We supply the builders of automatic welding cells, who bolt our equipment into their own machines and add fixtures, fencing and programs.
They need a floor-mounted six-axis robot arm for TIG welding with cold filler wire, complete with torch, wire feeder and spool carrier. The control cabinet and welding source stand apart.

1. Volume is 300 a year. It is a mid-priced product: cost matters, but not ahead of uptime.
2. Payload is 10 kg at the tool flange, torch included, with its centre of mass up to 100 mm ahead of the flange and 75 mm off its axis.
3. Reach is 1.6 m, from the vertical axis of the base to the face of the tool flange.
4. The base axis turns at least 150° each way. The three main axes reach 150°/s, the three wrist axes 220°/s.
5. It returns to a taught point within ±0.1 mm.
6. Complete with a full spool, it weighs no more than 180 kg.
7. It stands on a pedestal top 360 mm square, on four M16 anchors in a 280 mm square. Cable connections may overhang at the back.
8. The tool flange is ISO 9409-1-40-4-M6.
9. It carries a 5 kg plastic D200 spool of 1.2 mm wire. The wire is live in the welding circuit and must be insulated from the arm.
10. The cabinet supplies 220 V and 5 kW, through plugs. Protection is IP40, close to spatter.
11. When power fails, the arm stays where it is and keeps its position reading. A torch collision must signal a stop.
12. If control is lost at full speed, only cheap, replaceable pieces may be damaged.
13. Grease in the three main joints can be changed without dismantling them.
14. The maker is a medium-sized machinery firm with its own machining, sheet metal, welding, painting and assembly, and outside suppliers for castings, forgings, plastics, gears, heat treatment and cables.

**Design reasoning**

**1. What 10 kg at full stretch asks of the joints**

The lengths are 100 mm from axis J1 to J2, 595 to J3, and 895 along by 80 up to the wrist centre. The flange is 80 further on. J3 stops 9.9° short of straight, so the line from J2 to the wrist is √(595² + 899² + 2·595·899·cos 9.9°) = 1,488 mm.

With estimated link masses, J2 holds:
- load, 10 kg at 1.68 m: 165 N m
- wrist, 2 kg at 1.5 m: 29 N m
- forearm, 9 kg at 1.1 m: 97 N m
- elbow with feeder, 26 kg at 0.65 m: 166 N m
- upper arm, 25 kg at 0.3 m: 74 N m

The total is about 530 N m, and it sets the largest drive. At J5 the load's centre is √(180² + 75²) = 195 mm away: 19 N m, or about 20 with the wrist's own weight. At J6 it is 98 × 0.075 = 7.4 N m.

**2. A plain serial arm, with the spool kept off it**

A parallel link would move the J3 drive down to the shoulder. That drive weighs 7.5 kg and costs J2 only 7.5 × 9.81 × 0.595 = 44 N m, so the extra rods and bearings don't pay.

The 5.3 kg spool hangs on the turret, where it loads only J1. On the elbow it would add about 34 N m to J2, which has 70 to spare. The feeder does ride on the elbow, to keep the wire's push short.

**3. Iron near the floor, aluminium from the elbow on**

Base, turret and upper arm are ductile iron. Elbow housing, forearm and wrist body are aluminium A356. The finished forearm casting holds about 2 litres. In iron it would be 9 kg heavier at 1.1 m, adding 97 N m, and J2 would need about 627 of its 600.

The upper arm is a closed box 56 deep with 8 mm walls. At its waist, J2's peak of 1,500 N m over about 45,000 mm³ gives 33 MPa. The forearm's waist is a tube 68 across with 6 mm walls: even the 450 N m estimated at its root would give 450,000 / 16,700 = 27 MPa there.

**4. Six drives against their loads**

Every joint motor is an AC servo with a holding brake and absolute encoder.

| Axis | Motor torque × ratio | Rated at joint | Held load | Speed |
|---|---|---|---|---|
| J1 | 4.8 × 106 = 509 N m | 400 | no gravity | 190°/s |
| J2 | 4.8 × 161 = 773 | 600 | 530 | 173°/s |
| J3 | 2.4 × 121 = 290 | 230 | about 180 | 223°/s |
| J4 | 1.27 × 66.7 = 85 | 39, by reducer | 20 | 250°/s |
| J5 | 0.32 × 100 = 32 | 22 | 20 | 270°/s |
| J6 | 0.32 × 80 = 26 | 10, by reducer | 7.4 | 336°/s |

J1 to J3 use cycloidal reducers with their own main bearings, which also carry the links. J4 to J6 use compact strain wave units. The J2 brake holds 8 × 161 = 1,288 N m.

**5. Getting the wires through a turning base**

A motor on the J1 axis would block the only straight way up. The J1 servo therefore stands 97.5 mm behind it and drives a hollow reducer through gears of 33 and 97 teeth. A fixed steel tube with a plastic liner leaves a 35 mm bore for a 15.5 mm bundle. The wires twist over 425 mm, which lengthens the outer ones by only about 0.14% at 165°.

At J2 and J3 the harness bends in free loops of 397 and 338 mm. Sleeving protects its wires outside the castings. Power and signals have separate plugs on the rear box.

**6. A forearm that tips its own bearing**

At rest, a load centred on the flange face tips J4 with 78 N m; the forearm adds 35 and the wrist 14: 127 N m. At J2's peak this is estimated at 420, or about 450 with the load's centre 100 mm further out, and the reducer's bearing allows 258. A second crossed roller bearing, 70 × 100 × 13, shares the load, with about 225 on each if it splits evenly, which their stiffnesses have yet to show. A selected shim keeps the pair from straining each other.

**7. A short wrist**

A J6 motor in line with the flange is 98 mm long. It would move the load out by that much and add about 9 N m to J5, which has 2 to spare. Both wrist motors therefore lie across the forearm and drive by belts; J6 continues through a cross shaft and mitre gears. The price is that J5's motion also turns J6, which the controller corrects.

**8. Stops that bend once**

A rigid stop would pass a full-speed overrun into castings and reducers. Each main axis has a soft steel piece that yields first:
- J1, a blade 29 × 24: 4,176 mm³ × 235 MPa / 55 mm = 17.8 kN.
- J2, a 22 mm pin with a 6.8 bore: 1,722 × 355 / 43 = 14.2 kN.
- J3, a folding link 15 × 14: 735 × 355 / 31 = 8.4 kN.

Polyurethane buffers cushion slow contact. The bent piece and its buffer are then replaced.

Both J2 pins meet the arm 3° past its working range. With the forward one 18° further on, the elbow could sink about 180 mm lower before it met the stop. Bent to the end of its slot, that pin lets J2 go on by some 20°, to 118° from upright. The elbow is then 380 − 595·sin 28° = 101 mm above the pedestal top, and the torch's tip, 358 mm from the wrist centre, can reach 899 + 358 − 101 = 1,156 mm below it. The pedestal must therefore be at least 1.2 m high.

**9. Live wire on an earthed robot**

The feed drive sits on an acetal sheet with insulating screw bushes, and both wire ports pass through acetal flanges. Insulating spacers separate feeder and platform. The spool turns on an acetal hub; its steel brake disc touches the spool's side, so only plastic spools may be fitted. The wire guide is clamped to the torch's insulating neck.

**10. Processes for 300 a year**

- The six castings: sand cast, since patterns suit this volume and dies don't. They have draft, generally 1.5°, and about 3 mm of stock on machined faces.
- Rings, hubs, tubes and shafts: turned.
- J1 and J3 stop pieces, elbow lid, J4 motor plate, torch links and clamps: milled.
- Brackets, boxes and feeder case: laser-cut and bent sheet.
- Elbow and side covers: moulded ABS. Spool shells: thermoformed ABS.
- J1 gears: hobbed and hardened 16MnCr5.
- Bought: servos, reducers, bearings, belts, mitre gears, seals, connectors, torch, collision mount and wire drive.

**11. Assembly**

1. Press the J2 stop pins into the turret. Bolt the J1 reducer under it.
2. Press the cable tube and liner into the base, lower the turret over them and bolt it from below.
3. Fit the J1 motor and stop, then the J2 drive and upper arm.
4. Build the elbow on the bench, tension its belt with 100 N, and bolt it on.
5. Build the wrist into the fork, then bolt the forearm to the J4 hub.
6. Lay the harnesses while the castings are open. Fit the wrist motors and belts.
7. Grease, close the covers, and add feeder, spool and torch.

**12. Service**

- J1 is filled through plugs on the turret's drum and drained through a port in the base's neck. J2 and J3 have plugs on both sides.
- Two cells keep the encoder count; either can be changed while the other feeds.
- J1 to J3 are zeroed with an 8 mm pin, J4 to J6 with a 3 mm key.

**13. Check against the brief**

1. Volume: processes suit 300 a year. Price: not costed. Uptime: not shown until the lives of reducers, belts and harness are worked out.
2. Payload: not shown. On estimated masses J2 uses 530 of 600 N m without the hose pack, and J5 20 of 22; both sums must be redone with weighed parts and the hose pack.
3. Reach: met, 1,668 mm to the flange. The wrist centre reaches 1,588.
4. Travel and speeds: met, ±165°, at least 173°/s and at least 250°/s.
5. Repeatability: to be tested. Play in the J1 gears alone gives 0.2 / 72.75 / 36 × 1,668 = 0.13 mm in total, and no encoder sits on an output. The other axes' play must be added before release; above 0.2 mm in all, J1 needs a sprung split gear, and above 0.33 the reducers must be tighter too.
6. Mass: open. The estimate, 164 of 180 kg, must give way to a total from the parts list.
7. Pedestal: met, 324 mm over the anchor lugs.
8. Tool flange: met, four M6 on a 40 mm circle round a 25 mm pilot.
9. Spool: met, with a 50 mm hub for its 50.5 mm bore; the liners that lead its wire to the feeder and torch are fitted on site. Insulation: to be tested.
10. Voltage and plugs: met, 220 V motors on 250 V connectors. Power: to be tested, since the motors' rated outputs total 4.35 kW before losses; above 5 kW the controller must limit acceleration. IP40: to be tested. Spatter: the arm's harness is sleeved outside the castings, but the collision switch's lead isn't and needs the same sleeve, and the ABS covers at the wrist must be tried.
11. Holding and position memory: met by brakes and cells. The closest brake, J5's, holds 0.35 × 100 = 35 N m against 20, and the cells last 4.8 Ah / 0.6 mA = 8,000 h. Collision signal: met by a normally closed switch.
12. Overrun: missed. J1 to J3 have yielding stops, still to be proved by drop tests, but J4 to J6 have no stops. Before release each of these must get one with a soft piece that yields before reducer, torch or harness suffers; plain blocks will cost J4 and J6 part of their turn. Still to be worked out are the load at which each piece yields, above the drive's peak of 98, 54 or 30 N m and below what its reducer survives, and where J5 can stop, since the torch leaves it only 65° on a side that changes with J6. The model doesn't have these three stops. On a pedestal lower than 1.2 m, only the controller keeps the torch off the floor. The buyer must be asked its height; a lower one needs an earlier J2 stop.
13. Grease: met by the ports; flow to be tested.

Trade-offs I accept:
- With this torch the controller limits J5 to 65° on the side where the handle nears the forearm, and J6 to half a turn for the hose.
- J2 at rated torque and top speed needs 600 × 3.02 = 1.8 kW from a 1.5 kW motor, J3 needs 230 × 3.89 = 0.9 kW from 0.75, and J5 needs 22 × 4.71 = 104 W from 100, so that pace suits short moves only. How short stays open until motor heating over a work cycle is calculated.

design.py (build123d, millimetres) builds the pieces and their assembly, and ends with product, the parts list, where each made piece names the folder of its shop programs. Its other words: bodies: what moves as one, the first standing still; joins: how the copies of a body hold; joints: a tree, each at 0 in the pose drawn; couples: gears, screws, belts and cables; springs: their two ends; cables: drawn only; order: each copy with the way it comes from, and how far; show: about six seconds of the product at work; stands: false if it is held, hung or bolted down; mounted: what a wall, door or bench holds; yearly: how many are made in a year; spec: the ratings, loads, sizes and flows of such a product; drives: what moves each axis; tools: tool points with their payload; unit: two parts of one bought reducer or screw; harnesses: wires and cables with their ends, holds and runs, cut to length; tolerances: datums, sizes and fits that matter, by piece. Part 1 of 6:

FILE: design.py
"""Six-axis TIG welding arm: 10 kg payload, 1.6 m reach, with torch, wire feeder and spool."""

import math
from bisect import bisect
from dataclasses import dataclass, replace
from functools import cache
from itertools import accumulate

from build123d import *


# ---------------------------------------------------------------- features

UP, DOWN, REAR, FRONT, FAR, NEAR = (0, 0, 1), (0, 0, -1), (1, 0, 0), (-1, 0, 0), (0, 1, 0), (0, -1, 0)
STANDING = (Align.CENTER, Align.CENTER, Align.MIN)
HANGING = (Align.CENTER, Align.CENTER, Align.MAX)
CENTRE = ((0, 0),)
PITCH = {3: 0.5, 4: 0.7, 5: 0.8, 6: 1.0, 8: 1.25, 10: 1.5, 12: 1.75}
CLEARANCE = {3: 3.4, 4: 4.5, 5: 5.5, 6: 6.6, 8: 9, 10: 11, 12: 13.5}
CLINCH = {3: (4.2, 6.3, 1.5), 4: (5.4, 7.9, 2), 5: (6.4, 8.7, 2)}  # self-clinching nuts: shank, body, height
DRILL_POINT = 140
LEAD_IN = 0.5  # chamfer on bores and spigots
PLAY = 0.04  # comes off every spigot
GRIP = 0.01  # by this the pressed ring of a bearing is tight
STOCK = 3  # machining stock on castings
DRAFT = 1.5
TIE_BAR = 8
# Mastering, with the upper arm 30 degrees back, the forearm level and the wrist straight: at each of J1 to J3 a ground pin goes through a
# reamed hole in one link into one in the next; at each of J4 to J6 a straight key lies in two slots that adjoin
GAUGE_PIN, MARK_WIDTH, MARK_RUN_OUT = 8, 3, 4
MAIN_BUNDLE, ARM_BUNDLE = 15.5, 12.5


def facing(way, x=0, y=0, z=0):
    """The plane through a point that looks that way; its first axis is x, or y where it looks along x."""
    return Plane((x, y, z), x_dir=FAR if way in (REAR, FRONT) else REAR, z_dir=way)


def side(y):
    """The plane at y on which a sketch is drawn in x and z."""
    return facing(NEAR, y=y)


def polar(radius, angle):
    return radius * math.cos(math.radians(angle)), radius * math.sin(math.radians(angle))


def bolt_circle(pcd, count, start=0):
    return tuple(polar(pcd / 2, start + 360 * k / count) for k in range(count))


def corners(length, width):
    return tuple((u * length / 2, v * width / 2) for u, v in ((1, 1), (-1, 1), (-1, -1), (1, -1)))


@dataclass(frozen=True)
class Holes:
    """Like holes in one face. depth is that of the thread or the full diameter; seat is a counterbore (diameter, depth), sunk a countersink's diameter."""

    plane: Plane
    spots: tuple
    d: float
    depth: float
    pitch: float = 0
    through: bool = False
    seat: tuple = (0, 0)
    reamed: bool = False
    sunk: float = 0

    @property
    def drill_d(self):
        return round(self.d - self.pitch + 0.01, 1)

    @property
    def drill_depth(self):
        return self.depth + (0 if self.through else 3 * self.pitch + 1.5 * self.reamed)

    def places(self, above=0):
        """Where the screws' heads bear, that far above the face or the counterbore's floor."""
        return [self.plane.location * Pos(u, v, above - self.seat[1]) for u, v in self.spots]

    def threads(self):
        point = lambda *p: tuple(self.plane.from_local_coords(p))
        return [{"male": False, "d": self.d, "pitch": self.pitch, "from": point(u, v, -self.seat[1]), "to": point(u, v, -self.depth)} for u, v in self.spots]


def tapped(plane, spots, size, depth, pitch=None, **more):
    return Holes(plane, spots, size, depth, pitch or PITCH[size], **more)


def clear(plane, spots, size, depth, **more):
    return Holes(plane, spots, CLEARANCE[size], depth, through=True, **more)


def gauge_hole(plane, spots, depth, **more):
    return Holes(plane, spots, GAUGE_PIN, depth, reamed=True, **more)


def clinched(plane, spots, size, sheet):
    """Holes for clinch nuts, in the face from which the screws come."""
    return Holes(plane, spots, CLINCH[size][0], sheet, through=True)


@dataclass(frozen=True)
class Bore:
    """A stepped bore: (diameter, depth from the face) for each step, widest first; fits lists the diameters held to H7, which get a lead-in."""

    plane: Plane
    steps: tuple
    fits: tuple = ()


@dataclass(frozen=True)
class Mark:
    """A zero mark, milled into a face from its rim. The plane's origin lies on the rim, and its first axis points out over it."""

    plane: Plane
    reach: float = 3
    depth: float = 6


def turned(profile, plane=Plane.XY):
    """The solid that a profile of (radius, height) sweeps round the plane's normal."""
    outline = Face(Wire.make_polygon([(r, 0, z) for r, z in profile]))
    return Solid.revolve(outline, 360, Axis.Z).moved(plane.location)


def drill(*patterns):
    for h in patterns:
        tip = h.drill_depth + h.drill_d / 2 / math.tan(math.radians(DRILL_POINT / 2))
        mouth = [(0, 0), (h.seat[0] / 2, 0), (h.seat[0] / 2, -h.seat[1]), (h.d / 2, -h.seat[1])] if h.seat[0] else [(0, 0), (h.d / 2, 0)]
        if h.sunk:
            mouth = [(0, 0), (h.sunk / 2, 0), (h.d / 2, (h.d - h.sunk) / 2)]
        pilot = [(h.drill_d / 2, -h.depth)] if h.pitch else []
        point = [(h.drill_d / 2, -h.drill_depth)] if h.drill_depth > h.depth else []
        end = [(0, -h.depth)] if h.through else [*pilot, *point, (0, -tip)]
        add([turned([*mouth, (h.d / 2, -h.depth), *end], Plane(h.plane.location * Pos(u, v))) for u, v in h.spots], mode=Mode.SUBTRACT)


def bore(*bores):
    for b in bores:
        profile, top = [(0, 0)], 0
        for d, depth in b.steps:
            profile += [(d / 2 + LEAD_IN, -top), (d / 2, -top - LEAD_IN)] if d in b.fits else [(d / 2, -top)]
            profile.append((d / 2, -depth))
            top = depth
        add(turned([*profile, (0, -top)], b.plane), mode=Mode.SUBTRACT)


def face_off(plane, length=900, width=900, depth=30):
    """Takes away what stands before a machined face."""
    add(Solid.make_box(length, width, depth, Plane(plane.location * Pos(-length / 2, -width / 2))), mode=Mode.SUBTRACT)


def wrapped(circles, inset=0, plane=Plane.XY):
    """The outline of arcs and tangents round circles (x, y, radius), taken anticlockwise; a negative radius is a hollow."""
    rounds = [(Vector(x, y), r - inset) for x, y, r in circles]
    ways = []
    for (a, ra), (b, rb) in zip(rounds, rounds[1:] + rounds[:1]):
        along, lean = (b - a).normalized(), (ra - rb) / (b - a).length
        ways.append(along * lean + Vector(along.Y, -along.X) * math.sqrt(1 - lean**2))
    edges = []
    for k, ((a, ra), (b, rb)) in enumerate(zip(rounds, rounds[1:] + rounds[:1])):
        come, go = ways[k - 1], ways[k]
        edges += [Edge.make_tangent_arc(a + come * ra, Vector(-come.Y, come.X), a + go * ra), Edge.make_line(a + go * ra, b + go * rb)]
    return Face(Wire(edges)).moved(plane.location)


def oblong(u0, u1, v0, v1, r):
    """The four corner circles of a rounded rectangle."""
    return ((u1 - r, v0 + r, r), (u1 - r, v1 - r, r), (u0 + r, v1 - r, r), (u0 + r, v0 + r, r))


def drafted(circles, plane, ahead, behind, draft=(DRAFT, DRAFT), edge=(0, 0), inset=0):
    """An outline on the parting plane drawn out to both sides with draft; edge rounds the rim at each end."""
    with BuildPart() as block:
        for way, length, angle, radius in zip((1, -1), (ahead, behind), draft, edge):
            if length:
                outline = wrapped(circles, inset, plane)
                extrude(outline if way > 0 else -outline, length, taper=angle)
            if radius:
                fillet(block.faces().sort_by(Axis(plane.origin, plane.z_dir * way))[-1].edges(), radius)
    return block.part


def boss(plane, d, ahead, behind=0):
    """A round boss, d across on the parting plane, with draft."""
    slope = math.tan(math.radians(DRAFT))
    back = [(0, -behind), (d / 2 - slope * behind, -behind)] if behind else [(0, 0)]
    return turned([*back, (d / 2, 0), (d / 2 - slope * ahead, ahead), (0, ahead)], plane)


def cross_section(x, y0, y1, height, n):
    """The outline across x: y0 to y1 on the parting, height to each side of it. n: 2 an ellipse, 6 nearly square."""
    y, half, edges = (y0 + y1) / 2, (y1 - y0) / 2, []
    lean = math.tan(math.radians(DRAFT)) * height * min(n - 2, 1)
    for high in (height, -height):
        turns = [k * math.pi / 400 for k in range(401)]
        rise = [abs(math.sin(t)) ** (2 / n) if 0 < k < 400 else 0 for k, t in enumerate(turns)]
        fine = [Vector(x, y + (half - lean * r) * math.copysign(abs(math.cos(t)) ** (2 / n), math.cos(t)), high * r) for t, r in zip(turns, rise)]
        run = [0, *accumulate((b - a).length for a, b in zip(fine, fine[1:]))]
        spots = [(bisect(run, s := run[-1] * k / 12) - 1, s) for k in range(1, 12)]
        points = [fine[0], *(fine[i] + (fine[i + 1] - fine[i]) * ((s - run[i]) / (run[i + 1] - run[i])) for i, s in spots), fine[-1]]
        ways = [Vector(0, -lean, way * high).normalized() * (run[-1] / 12) for way in (1, -1)]
        edges.append(Edge.make_spline(points, ways, parameters=list(range(13)), scale=False))
    return Wire(edges)


def sculpted(rows, plane=Plane.XY, count=20):
    """A smooth solid through rows (x, y0, y1, height, n), lofted at even steps so that it never overshoots them."""
    steps = [math.hypot(b[0] - a[0], max(abs(v - u) for u, v in zip(a[1:4], b[1:4]))) for a, b in zip(rows, rows[1:])]
    rates = [[(v - u) / h for u, v in zip(a, b)] for a, b, h in zip(rows, rows[1:], steps)]
    slopes = [rates[0], *([2 * p * q / (p + q) if p * q > 0 else 0 for p, q in zip(a, b)] for a, b in zip(rates, rates[1:])), rates[-1]]
    wires = []
    for i in range(count):
        s, k = i * sum(steps) / (count - 1), 0
        while k < len(steps) - 1 and s > steps[k]:
            s, k = s - steps[k], k + 1
        t, h = s / steps[k], steps[k]
        row = [(1 + 2 * t) * (1 - t) ** 2 * a + t * (1 - t) ** 2 * h * p + t * t * (3 - 2 * t) * b + t * t * (t - 1) * h * q for a, b, p, q in zip(rows[k], rows[k + 1], slopes[k], slopes[k + 1])]
        wires.append(plane * cross_section(*row))
    return Solid.make_loft(wires)


def o_ring_groove(plane, ring_bore):
    inner = ring_bore / 2 - (GROOVE_WIDTH - CORD) / 2
    add(turned([(inner, 0), (inner + GROOVE_WIDTH, 0), (inner + GROOVE_WIDTH, -GROOVE_DEPTH), (inner, -GROOVE_DEPTH)], plane), mode=Mode.SUBTRACT)


def zero_marks(*marks):
    r = MARK_WIDTH / 2
    for m in marks:
        extrude(wrapped(((r - m.reach, 0, r), (MARK_RUN_OUT, 0, r)), plane=m.plane), -m.depth, mode=Mode.SUBTRACT)


def tie_bridge(x, z, plane=Plane.XY, thickness=TIE_BAR):
    """Keeps a loop of metal in a core, from one wall to the middle."""
    loop, top = oblong(x - 21, x + 21, -TIE_BAR / 2, 100, 14), plane.offset(z)
    extrude(wrapped(loop, 0, top) - wrapped(loop, TIE_BAR, top), thickness, -plane.z_dir, mode=Mode.SUBTRACT)


def clip_eye(d):
    """The middle of a cable clip's eye, from its screw."""
    return d / 2 + 11, 0, d / 2 + 2.5


def from_far(spots):
    """Spots given in x and z, as a face that looks to the far side has them."""
    return tuple((x, -z) for x, z in spots)


# ---------------------------------------------------------------- axes

J2_X, J2_Z = -100, 380
UPPER_ARM, ELBOW_OFFSET, FOREARM, FLANGE = 595, 80, 895, 80
J2_POSE, J3_POSE, J5_POSE = 30, -30, -55  # from upper arm upright, forearm square to it, wrist straight

SHOULDER = Pos(J2_X, 0, J2_Z)
ARM = SHOULDER * Rot(0, J2_POSE, 0)
ARM_TOP = ARM * Pos(0, 0, UPPER_ARM)
ELBOW = ARM_TOP * Rot(0, J3_POSE, 0)
WRIST = ELBOW * Pos(-FOREARM, 0, ELBOW_OFFSET)
TOOL = WRIST * Rot(0, J5_POSE - 90, 0)
TO_FAR, TO_NEAR, TO_FRONT = (facing(way).location for way in (FAR, NEAR, FRONT))
J1_GAUGE, J2_GAUGE, J3_GAUGE = (80, 80), (18, 103), (26, UPPER_ARM - 72)  # the mastering pins: J1 in x and y, the others in x and z of the upper arm


def from_arm(spot, frame=Location()):
    """A spot in x and z of the upper arm, as a neighbouring link has it."""
    x, _, z = (frame.inverse() * ARM * Pos(spot[0], 0, spot[1])).position
    return x, z


# ---------------------------------------------------------------- drives


@dataclass(frozen=True)
class Servo:
    """An AC servo with brake and absolute encoder; the flange lies on z = 0 and the shaft points up."""

    frame: float
    body: float
    cap: float
    cap_d: float
    flange: float
    pilot: float
    pcd: float
    screw: int
    shaft_d: float
    shaft: float
    shoulder: float
    key: float
    rotor: tuple

    @property
    def spots(self):
        return bolt_circle(self.pcd, 4, 45)

    @property
    def o_ring(self):
        return self.pilot - 2 * MOTOR_CORD - 1


PILOT_HEIGHT = 2.5
SERVO_1500 = Servo(100, 122, 40, 74, 12, 95, 115, 8, 19, 38, 6, 6, (56, 62))
SERVO_750 = Servo(80, 110, 25, 60, 8, 70, 90, 6, 19, 38, 6, 6, (44, 48))
SERVO_400 = Servo(60, 98, 22, 52, 7, 50, 70, 5, 14, 30, 3, 5, (32, 48))
SERVO_100 = Servo(40, 78, 20, 38, 5, 30, 46, 3, 8, 25, 0, 3, (20, 34))


@dataclass(frozen=True)
class Reducer:
    """A reducer with its own output bearings. Heights run from the flange's seat toward the output face."""

    flange_d: float
    flange: float
    pcd: float
    screws: int
    screw: int
    body_d: float
    back: float
    nose: float
    output_d: float
    output: float
    output_pcd: float
    output_screws: int
    output_screw: int
    bore: float

    @property
    def spots(self):
        return bolt_circle(self.pcd, self.screws, 180 / self.screws)

    @property
    def o_ring(self):
        return round(self.body_d - 2 * CORD)

    @property
    def output_spots(self):
        return bolt_circle(self.output_pcd, self.output_screws, 180 / self.output_screws)

    @property
    def output_threads(self):
        return tapped(facing(UP, z=self.output), self.output_spots, self.output_screw, 1.8 * self.output_screw)


J1_UNIT = Reducer(200, 22, 184, 16, 8, 170, -28, 30, 150, 40, 116, 8, 12, 50)
J2_UNIT = Reducer(183, 22, 167, 16, 8, 150, -21, 35, 130, 44, 100, 8, 12, 34)
J3_UNIT = Reducer(133, 20, 122, 12, 6, 110, -26, 29, 94, 37, 72, 8, 8, 34)
J4_UNIT = Reducer(115, 9, 102, 12, 4, 90, -27.5, 17, 76, 21, 57, 12, 4, 36)
J5_UNIT = Reducer(76, -7, 69, 12, 3, 62, -7, 11, 48, 17.5, 27, 6, 5, 9)
J6_UNIT = Reducer(70, 6, 62, 8, 3, 52, -21, 11, 36, 14, 17, 6, 4, 9)
CORD, GROOVE_WIDTH, GROOVE_DEPTH = 2.5, 3.4, 2  # face seals
J1_O_RING, J2_O_RING, J3_O_RING = 70, 70, 45
MOTOR_CORD, MOTOR_RECESS = 2, 4  # an O-ring under each wet motor's pilot
GLAND, GLAND_PITCH = 25, 1.5
PLUG, SMALL_PLUG, PLUG_PITCH = 10, 8, 1

GEAR_MODULE, PINION_TEETH, GEAR_TEETH, BACKLASH = 1.5, 33, 97, 0.1
J1_MOTOR_X = GEAR_MODULE * (PINION_TEETH + GEAR_TEETH) / 2

# ---------------------------------------------------------------- base

FOOT, FOOT_HEIGHT, LUG_D, LUG_HEIGHT, ANCHOR_PITCH = 308, 15, 44, 25, 280
BASE_TOP, NECK_R, BASE_CEILING, J1_OUTPUT_Z = 146, 100, 118, 140
FLARE = ((NECK_R + 1.5, 104), (114, 56), (147, FOOT_HEIGHT - 3))
FLARE_INSIDE = ((84, 100), (97, 48), (126, 6))
TUNNEL_END, TUNNEL_WIDTH, TUNNEL_TOP = 172, 132, 112
TUNNEL_ROOM = oblong(-44, 44, 18, 92, 15)
BOX_Z = 57
BOX_POSTS = tuple((u, BOX_Z + v) for u, v in corners(108, 84))
STOP_X, STOP_PITCH = 158, 72
BASE_BAR = (110, 32)

ANCHORS = Holes(facing(UP, z=LUG_HEIGHT), corners(ANCHOR_PITCH, ANCHOR_PITCH), 18, LUG_HEIGHT, through=True)  # for M16 anchors
FOOT_DOWELS = Holes(facing(DOWN), corners(ANCHOR_PITCH, 196), 8, FOOT_HEIGHT, through=True, reamed=True)
J1_TUBE_D, J1_TUBE_COLLAR_R = 45, 24
BASE_BORE = Bore(facing(UP, z=BASE_TOP), ((J1_UNIT.output_d, BASE_TOP - J1_OUTPUT_Z), (J1_TUBE_D, BASE_TOP - BASE_CEILING)), (J1_UNIT.output_d, J1_TUBE_D))
BASE_SCREWS = clear(facing(DOWN, z=BASE_CEILING), J1_UNIT.output_spots, 12, J1_OUTPUT_Z - BASE_CEILING, seat=(20, 4))
STOP_THREADS = tapped(facing(UP, STOP_X, 0, TUNNEL_TOP), bolt_circle(STOP_PITCH, 2, 90), 10, 26.5, through=True)
BOX_THREADS = tapped(facing(REAR, TUNNEL_END), BOX_POSTS, 5, 10)
EARTH_THREAD = tapped(BOX_THREADS.plane, ((-54, BOX_Z),), 5, 11)
BASE_GAUGE = gauge_hole(BASE_BORE.plane, (J1_GAUGE,), 14)
# The J1 reducer is filled and drained from below, and vented through the turret: a port in the far side of the neck leads to a gallery round the tube's collar
GALLERY_WIDTH, GALLERY_DEPTH, DRAIN_D, DRAIN_Z = 8, 2, 6, (BASE_CEILING + J1_OUTPUT_Z) / 2
GALLERY_R, GALLERY_PLANE = J1_TUBE_COLLAR_R + GALLERY_WIDTH / 2, facing(UP, z=J1_OUTPUT_Z)
J1_DRAIN = tapped(facing(FAR, y=NECK_R + 1, z=DRAIN_Z), CENTRE, SMALL_PLUG, 12, PLUG_PITCH)
DRAIN_WAY = Holes(J1_DRAIN.plane, CENTRE, J1_DRAIN.drill_d, NECK_R - GALLERY_R)
DRAIN_HOLE = Holes(GALLERY_PLANE, ((0, GALLERY_R),), DRAIN_D, J1_OUTPUT_Z - DRAIN_Z + SMALL_PLUG / 2)


@cache
def base_outside():
    floor = facing(UP, z=-STOCK)
    with BuildPart() as base:
        add(drafted(oblong(-FOOT / 2, FOOT / 2, -FOOT / 2, FOOT / 2, 20), floor, FOOT_HEIGHT + STOCK, 0))
        with BuildSketch(Plane.XZ):
            with BuildLine():
                ThreePointArc(*FLARE)
                Polyline(FLARE[2], (0, FLARE[2][1]), (0, BASE_TOP + STOCK), (NECK_R, BASE_TOP + STOCK), FLARE[0])
            make_face()
        revolve(axis=Axis.Z)
        fillet(base.edges(Select.NEW), 22)
        add(drafted(oblong(0, TUNNEL_END + 5, -TUNNEL_WIDTH / 2 - 2, TUNNEL_WIDTH / 2 + 2, 6), floor, TUNNEL_TOP + 2 * STOCK, 0))
        fillet(base.edges(Select.NEW), 4)
        add([boss(facing(UP, x, y, -STOCK), LUG_D, LUG_HEIGHT + 2 * STOCK) for x, y in ANCHORS.spots])
        fillet(base.edges(Select.NEW), 6)
        add(drafted(((*J1_GAUGE, 14), (62, 62, 16)), facing(UP, z=FOOT_HEIGHT), BASE_TOP + STOCK - FOOT_HEIGHT, 0))
    return base.part


@cache
def base_room():
    with BuildPart() as room:
        with BuildSketch(Plane.XZ) as half:
            with BuildLine():
                ThreePointArc(*FLARE_INSIDE)
                Polyline(FLARE_INSIDE[2], (FLARE_INSIDE[2][0] + 1, -20), (0, -20), (0, BASE_CEILING), (FLARE_INSIDE[0][0] - 1, BASE_CEILING), FLARE_INSIDE[0])
            make_face()
            fillet(half.vertices().group_by(Axis.Y)[-1].sort_by(Axis.X)[-1], 8)
        revolve(axis=Axis.Z)
        extrude(wrapped(TUNNEL_ROOM, plane=Plane.YZ), TUNNEL_END + 20)
        tie_bridge(*BASE_BAR)
    return room.part


@cache
def make_base():
    with BuildPart() as base:
        add(base_outside())
        add(base_room(), mode=Mode.SUBTRACT)
        for plane in (facing(DOWN), BASE_BORE.plane, BOX_THREADS.plane):
            face_off(plane)
        face_off(STOP_THREADS.plane, 2 * (STOP_X - NECK_R - 6))
        for place in ANCHORS.places():
            face_off(Plane(place), LUG_D, LUG_D)
        bore(BASE_BORE)
        o_ring_groove(facing(UP, z=J1_OUTPUT_Z), J1_O_RING)
        with BuildSketch(GALLERY_PLANE):
            Circle(J1_TUBE_COLLAR_R + GALLERY_WIDTH)
            Circle(J1_TUBE_COLLAR_R, mode=Mode.SUBTRACT)
        extrude(amount=-GALLERY_DEPTH, mode=Mode.SUBTRACT)
        drill(ANCHORS, FOOT_DOWELS, BASE_SCREWS, STOP_THREADS, BOX_THREADS, EARTH_THREAD, BASE_GAUGE, DRAIN_HOLE, DRAIN_WAY, J1_DRAIN)
    return base.part


# ---------------------------------------------------------------- turret

TURRET_Z, TURRET_R, TURRET_FLANGE, DRUM_R, DRUM_TOP = 200, 104, 222, 93, 266
TURRET_PARTING, CHEEK_NEAR, CHEEK_FAR, CHEEK_R, CHEEK_FACED = 30, 24, 79, 102, 108
J1_SEAT_Z = J1_OUTPUT_Z + J1_UNIT.output
J1_MOTOR_Z, J2_MOTOR_Y, J2_SEAT_Y = 272, 12, 57
GEAR_Z, GEAR_FACE, GEAR_ROOM_D, GEAR_CEILING = 226, 14, 160, 243
HUB_BEARING, TUBE_SEAL = (60, 78, 10), (J1_TUBE_D, 62, 8)  # bore, outside, width
SEAL_Z = GEAR_CEILING + HUB_BEARING[2] + 1
BUFFER_D, BUFFER_CORE, J1_BUFFER_LENGTH, J1_BUFFER_X = 34, 22, 42, -122
J2_BUFFER_LENGTH, J2_STOP_R, J2_STOP_ANGLES = 20, 118, (233, 7)
J1_SPIGOT, J2_SPIGOT = 25, 30  # so deep the buffers' cores stand in their seats, which take the blow
J2_BUFFERS = tuple((J2_X + x, J2_Z + z) for x, z in (polar(J2_STOP_R, angle) for angle in J2_STOP_ANGLES))
J2_SLOT_WIDTH, J2_SLOT_RUN, J2_SLOT_DEPTH = 24, 23, 35  # each J2 core rises free through a slot, along which an overrun bends it
J2_SLOTS = [((x, z), (x + u, z + v)) for (x, z), angle, turn in zip(J2_BUFFERS, J2_STOP_ANGLES, (90, -90)) for u, v in [polar(J2_SLOT_RUN, angle + turn)]]
CHEEK = ((8, 217, 12), (8, 412, 14), (-24, 462, 12), (J2_X, J2_Z, CHEEK_R), (*J2_BUFFERS[0], 22), (-104, 215, 12))
HAUNCH = ((-70, 200, 6), (-70, 304, 6), (-164, 302, 8), (-134, 200, 6))  # the cheek's foot, over the J1 buffer
HAUNCH_NEAR, HAUNCH_FAR, HAUNCH_SLOPE = -20, 44, (228, 312)
BEAD_D, BEAD_R, BEAD_SUNK, BEAD_ANGLES, BEAD_FOOT = 10, CHEEK_R - 7.5, 1.5, (78, 205), ((-153, 3, 269), (-133, HAUNCH_NEAR + 6, 214))  # the raised rim of the cheek
PLUG_BOSS = (24, 3)
SPOOL_PLATE_Y = -107
SPOOL_BOSSES = ((0, 212), (130, 212), (93, 248))

J1_CAVITY = Bore(
    facing(DOWN, z=TURRET_Z),
    ((J1_UNIT.body_d, 10), (GEAR_ROOM_D, GEAR_CEILING - TURRET_Z), (HUB_BEARING[1], SEAL_Z - TURRET_Z), (TUBE_SEAL[1], SEAL_Z + TUBE_SEAL[2] - TURRET_Z), (J1_TUBE_D + 2, DRUM_TOP + 1 - TURRET_Z)),
    (J1_UNIT.body_d, HUB_BEARING[1], TUBE_SEAL[1]),  # the bearing's outer ring slides and floats in its seat
)
J1_CASE_THREADS = tapped(J1_CAVITY.plane, J1_UNIT.spots, 8, 15)
J1_BUFFER_SEAT = Bore(facing(DOWN, J1_BUFFER_X, 0, TURRET_Z), ((BUFFER_CORE, J1_SPIGOT),), (BUFFER_CORE,))
J1_BUFFER_THREAD = tapped(J1_BUFFER_SEAT.plane.offset(-J1_SPIGOT), CENTRE, 10, 15.5)
J1_MOTOR_SEAT = Bore(facing(UP, J1_MOTOR_X, 0, J1_MOTOR_Z), ((SERVO_1500.pilot, MOTOR_RECESS), (56, J1_MOTOR_Z - TURRET_FLANGE)), (SERVO_1500.pilot,))
J1_MOTOR_THREADS = tapped(J1_MOTOR_SEAT.plane, SERVO_1500.spots, 8, 17)
J1_PLUGS = tapped(facing(DOWN, z=GEAR_CEILING), ((-44, 46), (16, 66), (40, -61)), SMALL_PLUG, DRUM_TOP - GEAR_CEILING, PLUG_PITCH, through=True)
J2_CAVITY = Bore(facing(FAR, J2_X, CHEEK_FAR, J2_Z), ((J2_UNIT.flange_d + 1, CHEEK_FAR - J2_SEAT_Y), (J2_UNIT.body_d, 45), (40, CHEEK_FAR - J2_MOTOR_Y)), (J2_UNIT.body_d,))
J2_CASE_THREADS = tapped(facing(FAR, J2_X, J2_SEAT_Y, J2_Z), J2_UNIT.spots, 8, 15)
J2_MOTOR_SEAT = Bore(facing(NEAR, J2_X, J2_MOTOR_Y, J2_Z), ((SERVO_1500.pilot, MOTOR_RECESS),), (SERVO_1500.pilot,))
J2_MOTOR_THREADS = tapped(J2_MOTOR_SEAT.plane, SERVO_1500.spots, 8, 14.5)
J2_PLUGS = tapped(facing(NEAR, J2_X, CHEEK_NEAR - PLUG_BOSS[1], J2_Z), bolt_circle(134, 2), PLUG, 10 + PLUG_BOSS[1], PLUG_PITCH, through=True, seat=(16, 2 + PLUG_BOSS[1]))
J2_BUFFER_SEATS = Holes(facing(FAR, y=CHEEK_FAR - J2_SLOT_DEPTH), from_far(J2_BUFFERS), BUFFER_CORE, J2_SPIGOT, reamed=True)  # the rear one runs through its boss
J2_SLOT_FLOORS = [wrapped([(*end, J2_SLOT_WIDTH / 2) for end in from_far(ends)], plane=J2_BUFFER_SEATS.plane) for ends in J2_SLOTS]
BUFFER_FACE = Bore(Plane(J2_BUFFER_SEATS.places(J2_SLOT_DEPTH + 2 * STOCK)[0]), ((BUFFER_D + 6, 2 * STOCK),))
CLIP_Z, CLIP_BOSS, BOOT_NECK = 366, 18, 19  # the first clip holds the harness and its boot on the J1 axis, the second leads it past the J1 motor
CLIP_THREADS = [tapped(facing(NEAR, -clip_eye(BOOT_NECK)[0], J2_MOTOR_Y, CLIP_Z), CENTRE, 5, 12), tapped(facing(REAR, 20.8, 58, 318), CENTRE, 5, 12)]
J2_POST_THREAD = tapped(facing(FAR, J2_X + 65, CHEEK_FAR, J2_Z - 86), CENTRE, 6, 12)
TURRET_GAUGES = gauge_hole(facing(DOWN, *J1_GAUGE, TURRET_Z), CENTRE, TURRET_FLANGE - TURRET_Z, through=True), gauge_hole(facing(FAR, y=CHEEK_FAR), from_far([from_arm(J2_GAUGE)]), 14)
SPOOL_THREADS = tapped(side(SPOOL_PLATE_Y), SPOOL_BOSSES, 8, 13)


def turret_block(circles, near, far, edge=(0, 0)):
    return drafted(circles, side(TURRET_PARTING), TURRET_PARTING - near, far - TURRET_PARTING, edge=edge)


@cache
def turret_outside():
    pad = SERVO_1500.frame / 2 + 4
    with BuildPart() as drum:
        with BuildSketch(Plane.XZ) as half:
            Polygon((0, TURRET_Z - 10), (TURRET_R, TURRET_Z - 10), (TURRET_R, TURRET_FLANGE), (DRUM_R, TURRET_FLANGE), (DRUM_R, DRUM_TOP + 0.5), (0, DRUM_TOP + 0.5), align=None)
            fillet(half.vertices().group_by(Axis.Y)[1], 4.5)
            fillet(half.vertices().group_by(Axis.Y)[-1].sort_by(Axis.X)[-1], 9)
        revolve(axis=Axis.Z)
        add(turret_block(oblong(-200, 200, TURRET_Z - 2 * STOCK, DRUM_TOP, 8), -120, 120), mode=Mode.INTERSECT)
    with BuildPart() as haunch:
        add(turret_block(HAUNCH, HAUNCH_NEAR - 1, HAUNCH_FAR, (0, 4)))
        with BuildSketch(Plane.YZ) as slope:
            Polygon((HAUNCH_NEAR, 0), (CHEEK_FAR, 0), (CHEEK_FAR, HAUNCH_SLOPE[1]), (CHEEK_NEAR, HAUNCH_SLOPE[1]), (HAUNCH_NEAR, HAUNCH_SLOPE[0]), align=None)
            fillet(slope.vertices().group_by(Axis.Y)[1], 30)
        extrude(amount=-200, mode=Mode.INTERSECT)
        fillet(haunch.edges(Select.NEW), 4)
    with BuildPart() as bead:
        with BuildLine() as path:
            crown = add(facing(NEAR, J2_X, CHEEK_NEAR + BEAD_SUNK, J2_Z) * Edge.make_circle(BEAD_R, Plane.XY, *BEAD_ANGLES)).edge()
            Spline(crown @ 1, *BEAD_FOOT, tangents=(crown % 1, (0.3, 0.3, -1)))
        with BuildSketch(Plane(crown @ 0, FAR, crown % 0)):
            Circle(BEAD_D / 2)
        sweep(path=path.wire())
    with BuildPart() as turret:
        add(turret_block(CHEEK, CHEEK_NEAR, CHEEK_FAR + STOCK, (5, 0)))
        add(drafted(oblong(J2_X - pad, J2_X + pad, J2_Z - pad, J2_Z + pad, 10), side(CHEEK_NEAR + 4), CHEEK_NEAR + 4 - J2_MOTOR_Y + STOCK, 0))
        fillet(turret.edges(Select.NEW), 4)
        add(drum.part)
        add(haunch.part)
        add(bead.part)
        add([boss(Plane(place).offset(-8), PLUG_BOSS[0], 8) for place in J2_PLUGS.places(J2_PLUGS.seat[1])])
        add(turret_block(((*J2_SLOTS[1][1], 19), (*J2_BUFFERS[1], 22), (-6, 398, 22), (6, 362, 10)), CHEEK_NEAR - 3, CHEEK_FAR + STOCK))
        add(boss(facing(NEAR, J2_BUFFERS[1][0], TURRET_PARTING, J2_BUFFERS[1][1]), 40, TURRET_PARTING - CHEEK_FAR + J2_SLOT_DEPTH + J2_SPIGOT))
        add(boss(facing(NEAR, J2_BUFFERS[0][0], TURRET_PARTING, J2_BUFFERS[0][1]), 40, TURRET_PARTING - 4))  # closes the front seat, which lies half beside the haunch
        add(turret_block(oblong(J1_GAUGE[0] - 20, J1_GAUGE[0] + 13, TURRET_Z - 2 * STOCK, TURRET_FLANGE, 7), 20, J1_GAUGE[1] + 12, (0, 4)))
        add(turret_block(oblong(-108, -60, TURRET_Z + 6, DRUM_TOP + 4, 6), HAUNCH_NEAR - 3, 42, (4, 0)))
        add(turret_block(oblong(48, J1_MOTOR_X + pad - 5, TURRET_Z - 2 * STOCK, J1_MOTOR_Z - 4, 9), 5 - pad, pad - 5, (6, 6)))
        add(turret_block(oblong(J1_MOTOR_X - pad, J1_MOTOR_X + pad + 1, J1_MOTOR_Z - 16, J1_MOTOR_Z + 6, 6), 1 - pad, pad - 1, (3, 3)))
        add([boss(facing(NEAR, x, TURRET_PARTING, z), 29, TURRET_PARTING - SPOOL_PLATE_Y + STOCK) for x, z in SPOOL_BOSSES])
        add(boss(CLIP_THREADS[0].plane.offset(J2_MOTOR_Y - TURRET_PARTING), CLIP_BOSS, TURRET_PARTING - J2_MOTOR_Y + STOCK))
    return turret.part


@cache
def turret_room():
    wide, narrow = GEAR_ROOM_D / 2 - STOCK, J1_TUBE_D / 2 - STOCK
    return turned([(0, TURRET_Z - 20), (wide, TURRET_Z - 20), (wide - 1, GEAR_CEILING - STOCK), (narrow + 6, GEAR_CEILING - STOCK), (narrow, SEAL_Z), (0, SEAL_Z)])


@cache
def make_turret():
    with BuildPart() as turret:
        add(turret_outside())
        face_off(J1_CAVITY.plane)
        face_off(J2_CAVITY.plane, width=2 * CHEEK_FACED)
        face_off(J1_MOTOR_SEAT.plane, 120, 120)
        face_off(J2_MOTOR_SEAT.plane, 120, 120)
        face_off(CLIP_THREADS[0].plane, CLIP_BOSS, CLIP_BOSS)
        face_off(SPOOL_THREADS.plane)
        bore(J1_CAVITY, J1_MOTOR_SEAT, J2_CAVITY, J2_MOTOR_SEAT, BUFFER_FACE, J1_BUFFER_SEAT)
        extrude(J2_SLOT_FLOORS, J2_SLOT_DEPTH + 2 * STOCK, FAR, mode=Mode.SUBTRACT)
        drill(J1_CASE_THREADS, J1_BUFFER_THREAD, J1_MOTOR_THREADS, J1_PLUGS, J2_CASE_THREADS, J2_MOTOR_THREADS, J2_PLUGS, J2_BUFFER_SEATS, *CLIP_THREADS, SPOOL_THREADS)
        drill(J2_POST_THREAD, *TURRET_GAUGES)
    return turret.part


# ---------------------------------------------------------------- upper arm (z along it from J2)

ARM_FACE, ARM_NEAR, ARM_FAR, ARM_LAND, ARM_WALL, ARM_EDGE = 97, 101, 157, 160, 8, 18
ARM_PARTING = (ARM_NEAR + ARM_FAR) / 2
HUB_FLOOR, GREASE_ROOM = 119, 106
ARM_OUTLINE = ((0, 0, 91), (171, 135, -120), (460, 480, -408), (0, UPPER_ARM, 63), (-457, 470, -408))
HUBS = ((0, 160, 130), (UPPER_ARM, 116, 92))  # place, land and opening of each hub
HUB_FACES = (176, 120)
HUB_COVER_SPOTS = [bolt_circle((land + opening) / 2, 6) for _, land, opening in HUBS]
ELBOW_STOP, ELBOW_STOP_R, ELBOW_STOP_PITCH = (42, 18, 16), 99, 22
ELBOW_STOP_Z, ELBOW_STOP_SUNK = UPPER_ARM - ELBOW_STOP_R, 8  # the block stands in a pocket, whose wall takes the blow
ELBOW_STOP_PLAN = oblong(-ELBOW_STOP[0] / 2, ELBOW_STOP[0] / 2, -ELBOW_STOP[1] / 2, ELBOW_STOP[1] / 2, 6)
ELBOW_STOP_PAD = facing(NEAR, 0, ARM_FACE, ELBOW_STOP_Z)
J2_LUG, J2_LUG_Y = tuple((*polar(J2_STOP_R, angle), 13) for angle in (95, 120)), 84  # meets the buffers square on at +73 and -98 degrees
ARM_CLIP_Z, ARM_BOSS = (290, 335), 18

ARM_SEATS = [Bore(facing(NEAR, 0, ARM_FACE, z), ((unit.output_d, ARM_NEAR - ARM_FACE),), (unit.output_d,)) for z, unit in ((0, J2_UNIT), (UPPER_ARM, J3_UNIT))]
ARM_FACES = [Bore(seat.plane.offset(STOCK), ((face + 2, STOCK),)) for seat, face in zip(ARM_SEATS, HUB_FACES)]
J2_OUTPUT_SCREWS = clear(facing(FAR, y=HUB_FLOOR), J2_UNIT.output_spots, 12, HUB_FLOOR - ARM_NEAR, seat=(20, 2))
J3_OUTPUT_SCREWS = clear(facing(FAR, 0, HUB_FLOOR, UPPER_ARM), J3_UNIT.output_spots, 8, HUB_FLOOR - ARM_NEAR, seat=(15, 5))
HUB_PLUGS = tapped(facing(FAR, y=HUB_FLOOR), from_far([(x, hub[0]) for hub in HUBS for x in (-10, 10)]), SMALL_PLUG, HUB_FLOOR - GREASE_ROOM, PLUG_PITCH, through=True)
HUB_COVER_THREADS = [tapped(facing(FAR, 0, ARM_LAND, hub[0]), spots, 4, 8.5) for hub, spots in zip(HUBS, HUB_COVER_SPOTS)]
ARM_CLIP_THREADS = tapped(facing(FAR, y=ARM_LAND), from_far([(clip_eye(ARM_BUNDLE)[0], z) for z in ARM_CLIP_Z]), 6, ARM_LAND - ARM_FAR + ARM_WALL, through=True)
ARM_EARTH_THREAD = tapped(ARM_CLIP_THREADS.plane, from_far([(-24, 356)]), 5, ARM_CLIP_THREADS.depth, through=True)
ELBOW_STOP_THREADS = tapped(ELBOW_STOP_PAD.offset(-ELBOW_STOP_SUNK), bolt_circle(ELBOW_STOP_PITCH, 2), 6, HUB_FLOOR - ARM_FACE - ELBOW_STOP_SUNK, through=True)
ARM_GAUGES = gauge_hole(side(ARM_NEAR), (J2_GAUGE, J3_GAUGE), ARM_FAR - ARM_NEAR, through=True)


@cache
def upper_arm_outside():
    half = (ARM_FAR - ARM_NEAR) / 2
    with BuildPart() as arm:
        add(drafted(ARM_OUTLINE, side(ARM_PARTING), half, half, edge=(ARM_EDGE, ARM_EDGE)))
        for (z, land, _), face in zip(HUBS, HUB_FACES):
            add(boss(facing(NEAR, 0, ARM_PARTING, z), face, ARM_PARTING - ARM_FACE + STOCK))
            add(boss(facing(FAR, 0, ARM_PARTING, z), land + 2, ARM_LAND - ARM_PARTING + STOCK))
        add([boss(Plane(place).offset(-8), ARM_BOSS, 8 + STOCK) for place in ARM_CLIP_THREADS.places() + ARM_EARTH_THREAD.places()])
        add(drafted(ELBOW_STOP_PLAN, ELBOW_STOP_PAD.offset(-6), 6 + STOCK, 0, inset=-5))
        add(drafted(J2_LUG, side(ARM_NEAR + 6), ARM_NEAR + 6 - J2_LUG_Y, 0, edge=(2, 0)))
        fillet(arm.edges(Select.NEW), 3)
        add([boss(facing(FAR, 0, GREASE_ROOM - 20, hub[0]), ring - 5, 20) for hub, ring in zip(HUBS, (J2_O_RING, J3_O_RING))], mode=Mode.SUBTRACT)
    return arm.part

@cache
def upper_arm_room():
    half = (ARM_FAR - ARM_NEAR) / 2 - ARM_WALL
    with BuildPart() as room:
        add(drafted(ARM_OUTLINE, side(ARM_PARTING), half, half, edge=(ARM_EDGE - ARM_WALL,) * 2, inset=ARM_WALL))
        for z, land, opening in HUBS:
            hub = facing(FAR, z=z)
            add(turned([(0, ARM_NEAR), (land / 2 + 22, ARM_NEAR), (land / 2 + 4, HUB_FLOOR), (0, HUB_FLOOR)], hub), mode=Mode.SUBTRACT)
            add(turned([(0, ARM_FAR), (land / 2 + 16, ARM_FAR), (land / 2 + 4, ARM_FAR - 12), (0, ARM_FAR - 12)], hub), mode=Mode.SUBTRACT)
            add(Solid.make_cylinder(opening / 2, 50, hub.offset(ARM_PARTING)))
        add([boss(facing(FAR, x, ARM_PARTING, z), ARM_BOSS, half + 1, half + 1) for x, z in ARM_GAUGES.spots], mode=Mode.SUBTRACT)
        add(drafted(ELBOW_STOP_PLAN, ELBOW_STOP_PAD, 0, HUB_FLOOR - ARM_FACE, (0, 15), inset=-12), mode=Mode.SUBTRACT)
    return room.part


@cache
def make_upper_arm():
    with BuildPart() as arm:
        add(upper_arm_outside())
        add(upper_arm_room(), mode=Mode.SUBTRACT)
        face_off(ELBOW_STOP_PAD, 60, 40)
        extrude(wrapped(ELBOW_STOP_PLAN, plane=ELBOW_STOP_THREADS.plane), ELBOW_STOP_SUNK, mode=Mode.SUBTRACT)
        face_off(facing(FAR, y=ARM_LAND), width=1500)
        bore(*ARM_FACES, *ARM_SEATS)
        o_ring_groove(side(ARM_NEAR), J2_O_RING)
        o_ring_groove(facing(NEAR, 0, ARM_NEAR, UPPER_ARM), J3_O_RING)
        drill(J2_OUTPUT_SCREWS, J3_OUTPUT_SCREWS, HUB_PLUGS, *HUB_COVER_THREADS, ARM_CLIP_THREADS, ARM_EARTH_THREAD, ELBOW_STOP_THREADS, ARM_GAUGES)
    return arm.part


# ---------------------------------------------------------------- elbow housing (from J3)

ELBOW_RIM, ELBOW_FAR, NOSE_X, HUMP_TOP, ELBOW_WALL = -98, 92, -178, 176, 8
J3_SEAT_Y, J3_MOTOR_Y = ARM_NEAR - J3_UNIT.output, 18
J3_WEB = J3_SEAT_Y + J3_UNIT.back - GROOVE_DEPTH - J3_MOTOR_Y
BARREL = ((0, 0, 95), (-56, 86, 42))
SPINE = ((NOSE_X - 6, 17, 143, 63, 2), (-162, 10, 150, 66, 2), (-132, -10, 160, 71, 2.2), (-104, -34, 166, 82, 2.4), (-70, -46, 168, 85, 2.4), (-20, -40, 168, 76, 2.5), (22, -10, 158, 64, 2.5), (58, 14, 130, 54, 2.5), (78, 26, 104, 42, 2.3))
HUMP = ((4, -26, 20), (4, 26, 20), (-115, 0, 46))
HUMP_LAND = 11
LID_SPOTS = tuple((x, y) for y in (40.5, -40.5) for x in (-104, -52, 0))
J4_MOTOR_X, J4_PLATE = -115, (62, 10, 104)  # the motor plate's width, thickness and lower edge
PULLEY_ROOM, PULLEY_ROOM_Z = ((-136, -16, 12.5), (-136, 16, 12.5), (-129, 0, 25)), 110  # 4 clear of the motor pulley's flange
SLIDE_Y, SLIDE_FLOOR, SLIDE_SPOTS = 35, 77, ((-66, 95), (-42, 95))  # the milled wall on which the J4 motor slides
SLIDE_WAY = ((J4_MOTOR_X - J4_PLATE[1] - 2, SLIDE_Y - 10, 10), (-12, SLIDE_Y - 10, 10))
EAR_GROOVE, EAR_GROOVE_DEPTH = oblong(J4_MOTOR_X - J4_PLATE[1] - 0.05, J4_MOTOR_X + 0.05, -41.5, -20, 3.2), 29  # keeps the motor plate upright
ELBOW_BAR = (-56, ELBOW_OFFSET - 5)
GLAND_SPOT = (62, 92)
GLAND_WAY = 38  # the cored way to the gland has the draft of its boss, so that the wall is even
J3_BUFFER, J3_BUFFER_STUD = (15, 8), 8  # diameter and length
# Two lugs carry the stop links, whose buffers meet the inner corners of the arm's block at -88 and +78 degrees. In the plane of each,
# u runs down the arm as it then stands, and v toward the lug
STOP_LUGS = [Plane((0, 0, 0), side(0).from_local_coords(polar(1, angle)), way) for angle, way in ((182, FAR), (348, NEAR))]
STOP_LUG = ((78, 38, 11), (99, 38, 11), (98, 43, 11), (62, 58, 11))
# A link's eye lies in a socket, which takes the blow. In an overrun the link folds and swings out in its pocket, and is then replaced.
# Its middle plane starts at the eye: u runs outward, and v the way the block pushes
STOP_EYE_R, STOP_REACH, STOP_TIP, STOP_THICKNESS, STOP_FLOOR_Y, STOP_LEAN, STOP_PLAY = 10, 46, 17, 15, 80, 26, 0.1
STOP_CORNER_V, STOP_CORNER_U, STOP_CORNER_R = ELBOW_STOP_PLAN[0]
STOP_EYE = Pos(ELBOW_STOP_R + STOP_CORNER_U, STOP_CORNER_V) * Rot(0, 0, STOP_LEAN) * Pos(0, STOP_CORNER_R + J3_BUFFER[1] + STOP_REACH)
STOP_LINKS = [Plane(Pos(0, STOP_FLOOR_Y + STOP_THICKNESS / 2) * lug.location * STOP_EYE) for lug in STOP_LUGS]
STOP_POCKET = ((0, 0, STOP_EYE_R), (10 - STOP_TIP, -36, 10), (10 - STOP_TIP, -48, 10), (30, -48, 10), (44, 14, 10), (5.5, 11, -2))
SOCKET_BOSS = ((0, 0, 21), (-25, -8, 21))  # round the rear socket; the front one lies in the barrel
PORT_X, PORT_Z = -172, 157
RIM_LAND = 15
WEB_FILLET = 16  # the barrel's wall widens into the J3 web, which feeds it as it freezes
ELBOW_COVER_SPOTS = ((-88, 47), polar(86.5, 208), polar(86.5, 275), polar(86.5, 345), polar(86.5, 45), (-48, 118.5))

J3_CAVITY = Bore(facing(FAR, y=ELBOW_FAR), ((J3_UNIT.flange_d + 3, ELBOW_FAR - J3_SEAT_Y), (J3_UNIT.body_d, 56)), (J3_UNIT.body_d,))
J3_MOTOR_SEAT = Bore(side(J3_MOTOR_Y), ((SERVO_750.pilot, MOTOR_RECESS), (60, J3_WEB + 4)), (SERVO_750.pilot,))
J3_CASE_THREADS = tapped(facing(FAR, y=J3_SEAT_Y), J3_UNIT.spots, 6, 12)
J3_MOTOR_THREADS = tapped(side(J3_MOTOR_Y), SERVO_750.spots, 6, 11.5)
J3_MOTOR_FACE = Bore(side(J3_MOTOR_Y - STOCK), ((112, STOCK),))
ELBOW_TOOLING = Holes(J3_CASE_THREADS.plane, J3_UNIT.spots[::2], J3_CASE_THREADS.drill_d, J3_SEAT_Y - J3_MOTOR_Y + STOCK, through=True)  # for the fixture's screws
ELBOW_GLAND_THREAD = tapped(J3_CAVITY.plane, from_far([GLAND_SPOT]), GLAND, 12, GLAND_PITCH, through=True)
J4_SEAT = Bore(facing(FRONT, NOSE_X, 0, ELBOW_OFFSET), ((J4_UNIT.body_d, 34),), (J4_UNIT.body_d,))
J4_CASE_THREADS = tapped(J4_SEAT.plane, J4_UNIT.spots, 4, 10)
BELT_PORT = tapped(facing(FRONT, PORT_X, 0, PORT_Z), CENTRE, PLUG, 24, PLUG_PITCH, through=True, seat=(16, 3))
J3_PLUGS = tapped(side(J3_MOTOR_Y), bolt_circle(94, 2), SMALL_PLUG, J3_WEB, PLUG_PITCH, through=True)
LID_THREADS = tapped(facing(UP, z=HUMP_TOP), LID_SPOTS, 5, 12)
ELBOW_COVER_THREADS = tapped(side(ELBOW_RIM), ELBOW_COVER_SPOTS, 4, 10)
SLIDE_THREADS = tapped(side(SLIDE_Y), SLIDE_SPOTS, 6, 17)
ELBOW_EARTH_THREADS = tapped(side(SLIDE_Y), ((-16, 84), (-27, 93)), 5, 11)  # one for each harness
STOP_LINK_THREADS = tapped(facing(FAR, y=STOP_FLOOR_Y), from_far([(link.origin.X, link.origin.Z) for link in STOP_LINKS]), 6, 12)
STOP_FLOORS = [wrapped(STOP_POCKET, -STOP_PLAY, link).moved(Pos(0, -STOP_THICKNESS / 2)) for link in STOP_LINKS]
J3_POST_THREAD = tapped(J3_CAVITY.plane, from_far([(-8, 76)]), 6, 12)
ELBOW_GAUGE = gauge_hole(J3_CAVITY.plane, from_far([from_arm(J3_GAUGE, ELBOW)]), 14)
ELBOW_MARK = Mark(Plane((NOSE_X, -SPINE[0][3], ELBOW_OFFSET), NEAR, FRONT))  # the J4 collar is clocked to it
ELBOW_PAD, ELBOW_PAD_FACE = oblong(-141, -115, 65, 97, 7), Plane((-128, -74.5, ELBOW_OFFSET), UP, (-0.4, -1, 0))


@cache
def elbow_outside():
    with BuildPart() as pad:
        add(drafted(ELBOW_PAD, side(60), 25, 0))
        face_off(ELBOW_PAD_FACE)
        fillet(pad.faces().sort_by(Axis.Y)[0].edges(), 1.5)
    with BuildPart() as elbow:
        add(sculpted(SPINE, side(0), 14))
        extrude(wrapped(HUMP, plane=facing(UP, z=ELBOW_OFFSET)), HUMP_TOP + 20 - ELBOW_OFFSET)
        fillet(elbow.edges(Select.NEW), 12)
        add(drafted(BARREL, side(0), 110, 110, draft=(1.2, 5.5)))
        fillet(elbow.edges(Select.NEW), 16)
        add(drafted(oblong(NOSE_X - 5, 200, -150, HUMP_TOP + 4, 10), side(0), STOCK - ELBOW_RIM, ELBOW_FAR + STOCK), mode=Mode.INTERSECT)
        add(drafted(((*GLAND_SPOT, 28), (20, 60, 28), (56, 30, 30)), side(0), 46, ELBOW_FAR + STOCK, edge=(22, 0)))
        add(turned([(0, 0), (11, 0), (15, -4), (17, -24), (0, -24)], BELT_PORT.plane))
        add([drafted(STOP_LUG, lug, *(ELBOW_FAR + STOCK, 12)[::way], edge=(0, 8)[::way]) for lug, way in zip(STOP_LUGS, (1, -1))])
        add(drafted(SOCKET_BOSS, Plane(STOP_LUGS[1].location * STOP_EYE), 10, ELBOW_FAR + STOCK, edge=(8, 0)))
        add(pad.part)
    return elbow.part


@cache
def elbow_room():
    with BuildPart() as room:
        extrude(wrapped(BARREL, ELBOW_WALL + 1, side(J3_MOTOR_Y - STOCK)), J3_MOTOR_Y - STOCK - ELBOW_RIM - 16)
        fillet(room.faces().sort_by(Axis.Y)[0].edges(), 5)
        fillet(room.faces().sort_by(Axis.Y)[-1].edges(), WEB_FILLET)
        extrude(wrapped(BARREL, RIM_LAND, side(0)), 20 - ELBOW_RIM)
        floor = facing(UP, z=68)
        extrude(wrapped(HUMP, HUMP_LAND, floor) - wrapped(oblong(SLIDE_WAY[0][0] - 8, SLIDE_WAY[1][0] + 8, SLIDE_Y - STOCK, 60, 8), 0, floor), HUMP_TOP + 20 - floor.origin.Z)
        extrude(wrapped(PULLEY_ROOM, plane=facing(UP, z=PULLEY_ROOM_Z)), HUMP_TOP + 20 - PULLEY_ROOM_Z)
        add(turned([(0, 24), (42, 24), (42, -30), (56, -36), (60, -92), (50, -102), (0, -102)], J4_SEAT.plane))
        add(drafted(((*GLAND_SPOT, GLAND_WAY / 2), (-10, 108, 34)), side(0), 30, 32, edge=(10, 10)))
        add(drafted(((*GLAND_SPOT, 18), (0, 80, 25), (44, 44, 20)), side(0), 29, 18, edge=(8, 4)))
        add(boss(facing(FAR, GLAND_SPOT[0], 0, GLAND_SPOT[1]), GLAND_WAY, ELBOW_FAR - ELBOW_GLAND_THREAD.depth))
        tie_bridge(*ELBOW_BAR)
    return room.part


@cache
def make_elbow_housing():
    with BuildPart() as elbow:
        add(elbow_outside())
        add(elbow_room(), mode=Mode.SUBTRACT)
        for plane in (J3_CAVITY.plane, J4_SEAT.plane, LID_THREADS.plane, ELBOW_COVER_THREADS.plane):
            face_off(plane)
        bore(J3_CAVITY, J3_MOTOR_FACE, J3_MOTOR_SEAT, J4_SEAT)
        extrude(wrapped(SLIDE_WAY, plane=LID_THREADS.plane), SLIDE_FLOOR - HUMP_TOP, mode=Mode.SUBTRACT)
        extrude(wrapped(EAR_GROOVE, plane=LID_THREADS.plane), -EAR_GROOVE_DEPTH, mode=Mode.SUBTRACT)
        drill(J3_CASE_THREADS, ELBOW_TOOLING, J3_MOTOR_THREADS, ELBOW_GLAND_THREAD, J4_CASE_THREADS, BELT_PORT, J3_PLUGS, LID_THREADS, ELBOW_COVER_THREADS, SLIDE_THREADS, ELBOW_EARTH_THREADS)
        extrude(STOP_FLOORS, 30, FAR, mode=Mode.SUBTRACT)
        drill(STOP_LINK_THREADS, J3_POST_THREAD, ELBOW_GAUGE)
        zero_marks(ELBOW_MARK)
    return elbow.part


# ---------------------------------------------------------------- forearm (x back from the wrist centre)

COLLAR_LENGTH, COLLAR_D = 35, 127
J4_HUB_D, J4_HUB_SPIGOT, ROOT_RECESS = 118, 80, 13.5  # the root reaches over the flange of the J4 hub
ROOT_X = FOREARM + NOSE_X - COLLAR_LENGTH
FORK_R, FORK_GAP, FORK_SIDE, THROAT_X, LEDGE_Y, WINDOW_Y = 47, 37, 60, 64, 50, 35
FOREARM_ROWS = ((-60, 78, 48, 6), (90, 78, 48, 6), (140, 77, 46, 5.5), (172, 70, 43, 4.5), (198, 55, 40, 3.2), (235, 41, 37, 2.4), (295, 35, 35, 2), (360, 34, 34, 2), (455, 35, 35, 2), (530, 39, 39, 2), (590, 48, 48, 2), (630, 59, 59, 2), (655, 63, 63, 2), (ROOT_X + 8, 63, 63, 2))  # x, half width, half height, fullness
FOREARM_ROOM = ((THROAT_X + 7, 42, 39, 5), (140, 42, 38, 5), (175, 42, 36, 4), (205, 41, 33, 3), (240, 34, 31, 2.4), (295, 29, 29, 2), (360, 28, 28, 2), (455, 29, 29, 2), (530, 32, 32, 2), (595, 36, 36, 2), (ROOT_X + 20, 36, 36, 2))
RIB = ((205, 44), (285, 41), (365, 39), (455, 40), (535, 45), (595, 53), (645, 59))
FOREARM_BAR, FOREARM_BAR_THICKNESS = (226, -5), 5  # thinner than the wall that feeds it, so that it freezes first
WRIST_BELT_PITCH, WRIST_PULLEY_TEETH, J6_BELT_TEETH, J5_BELT_TEETH, BELT_WIDTH = 3, 24, 88, 119, 9
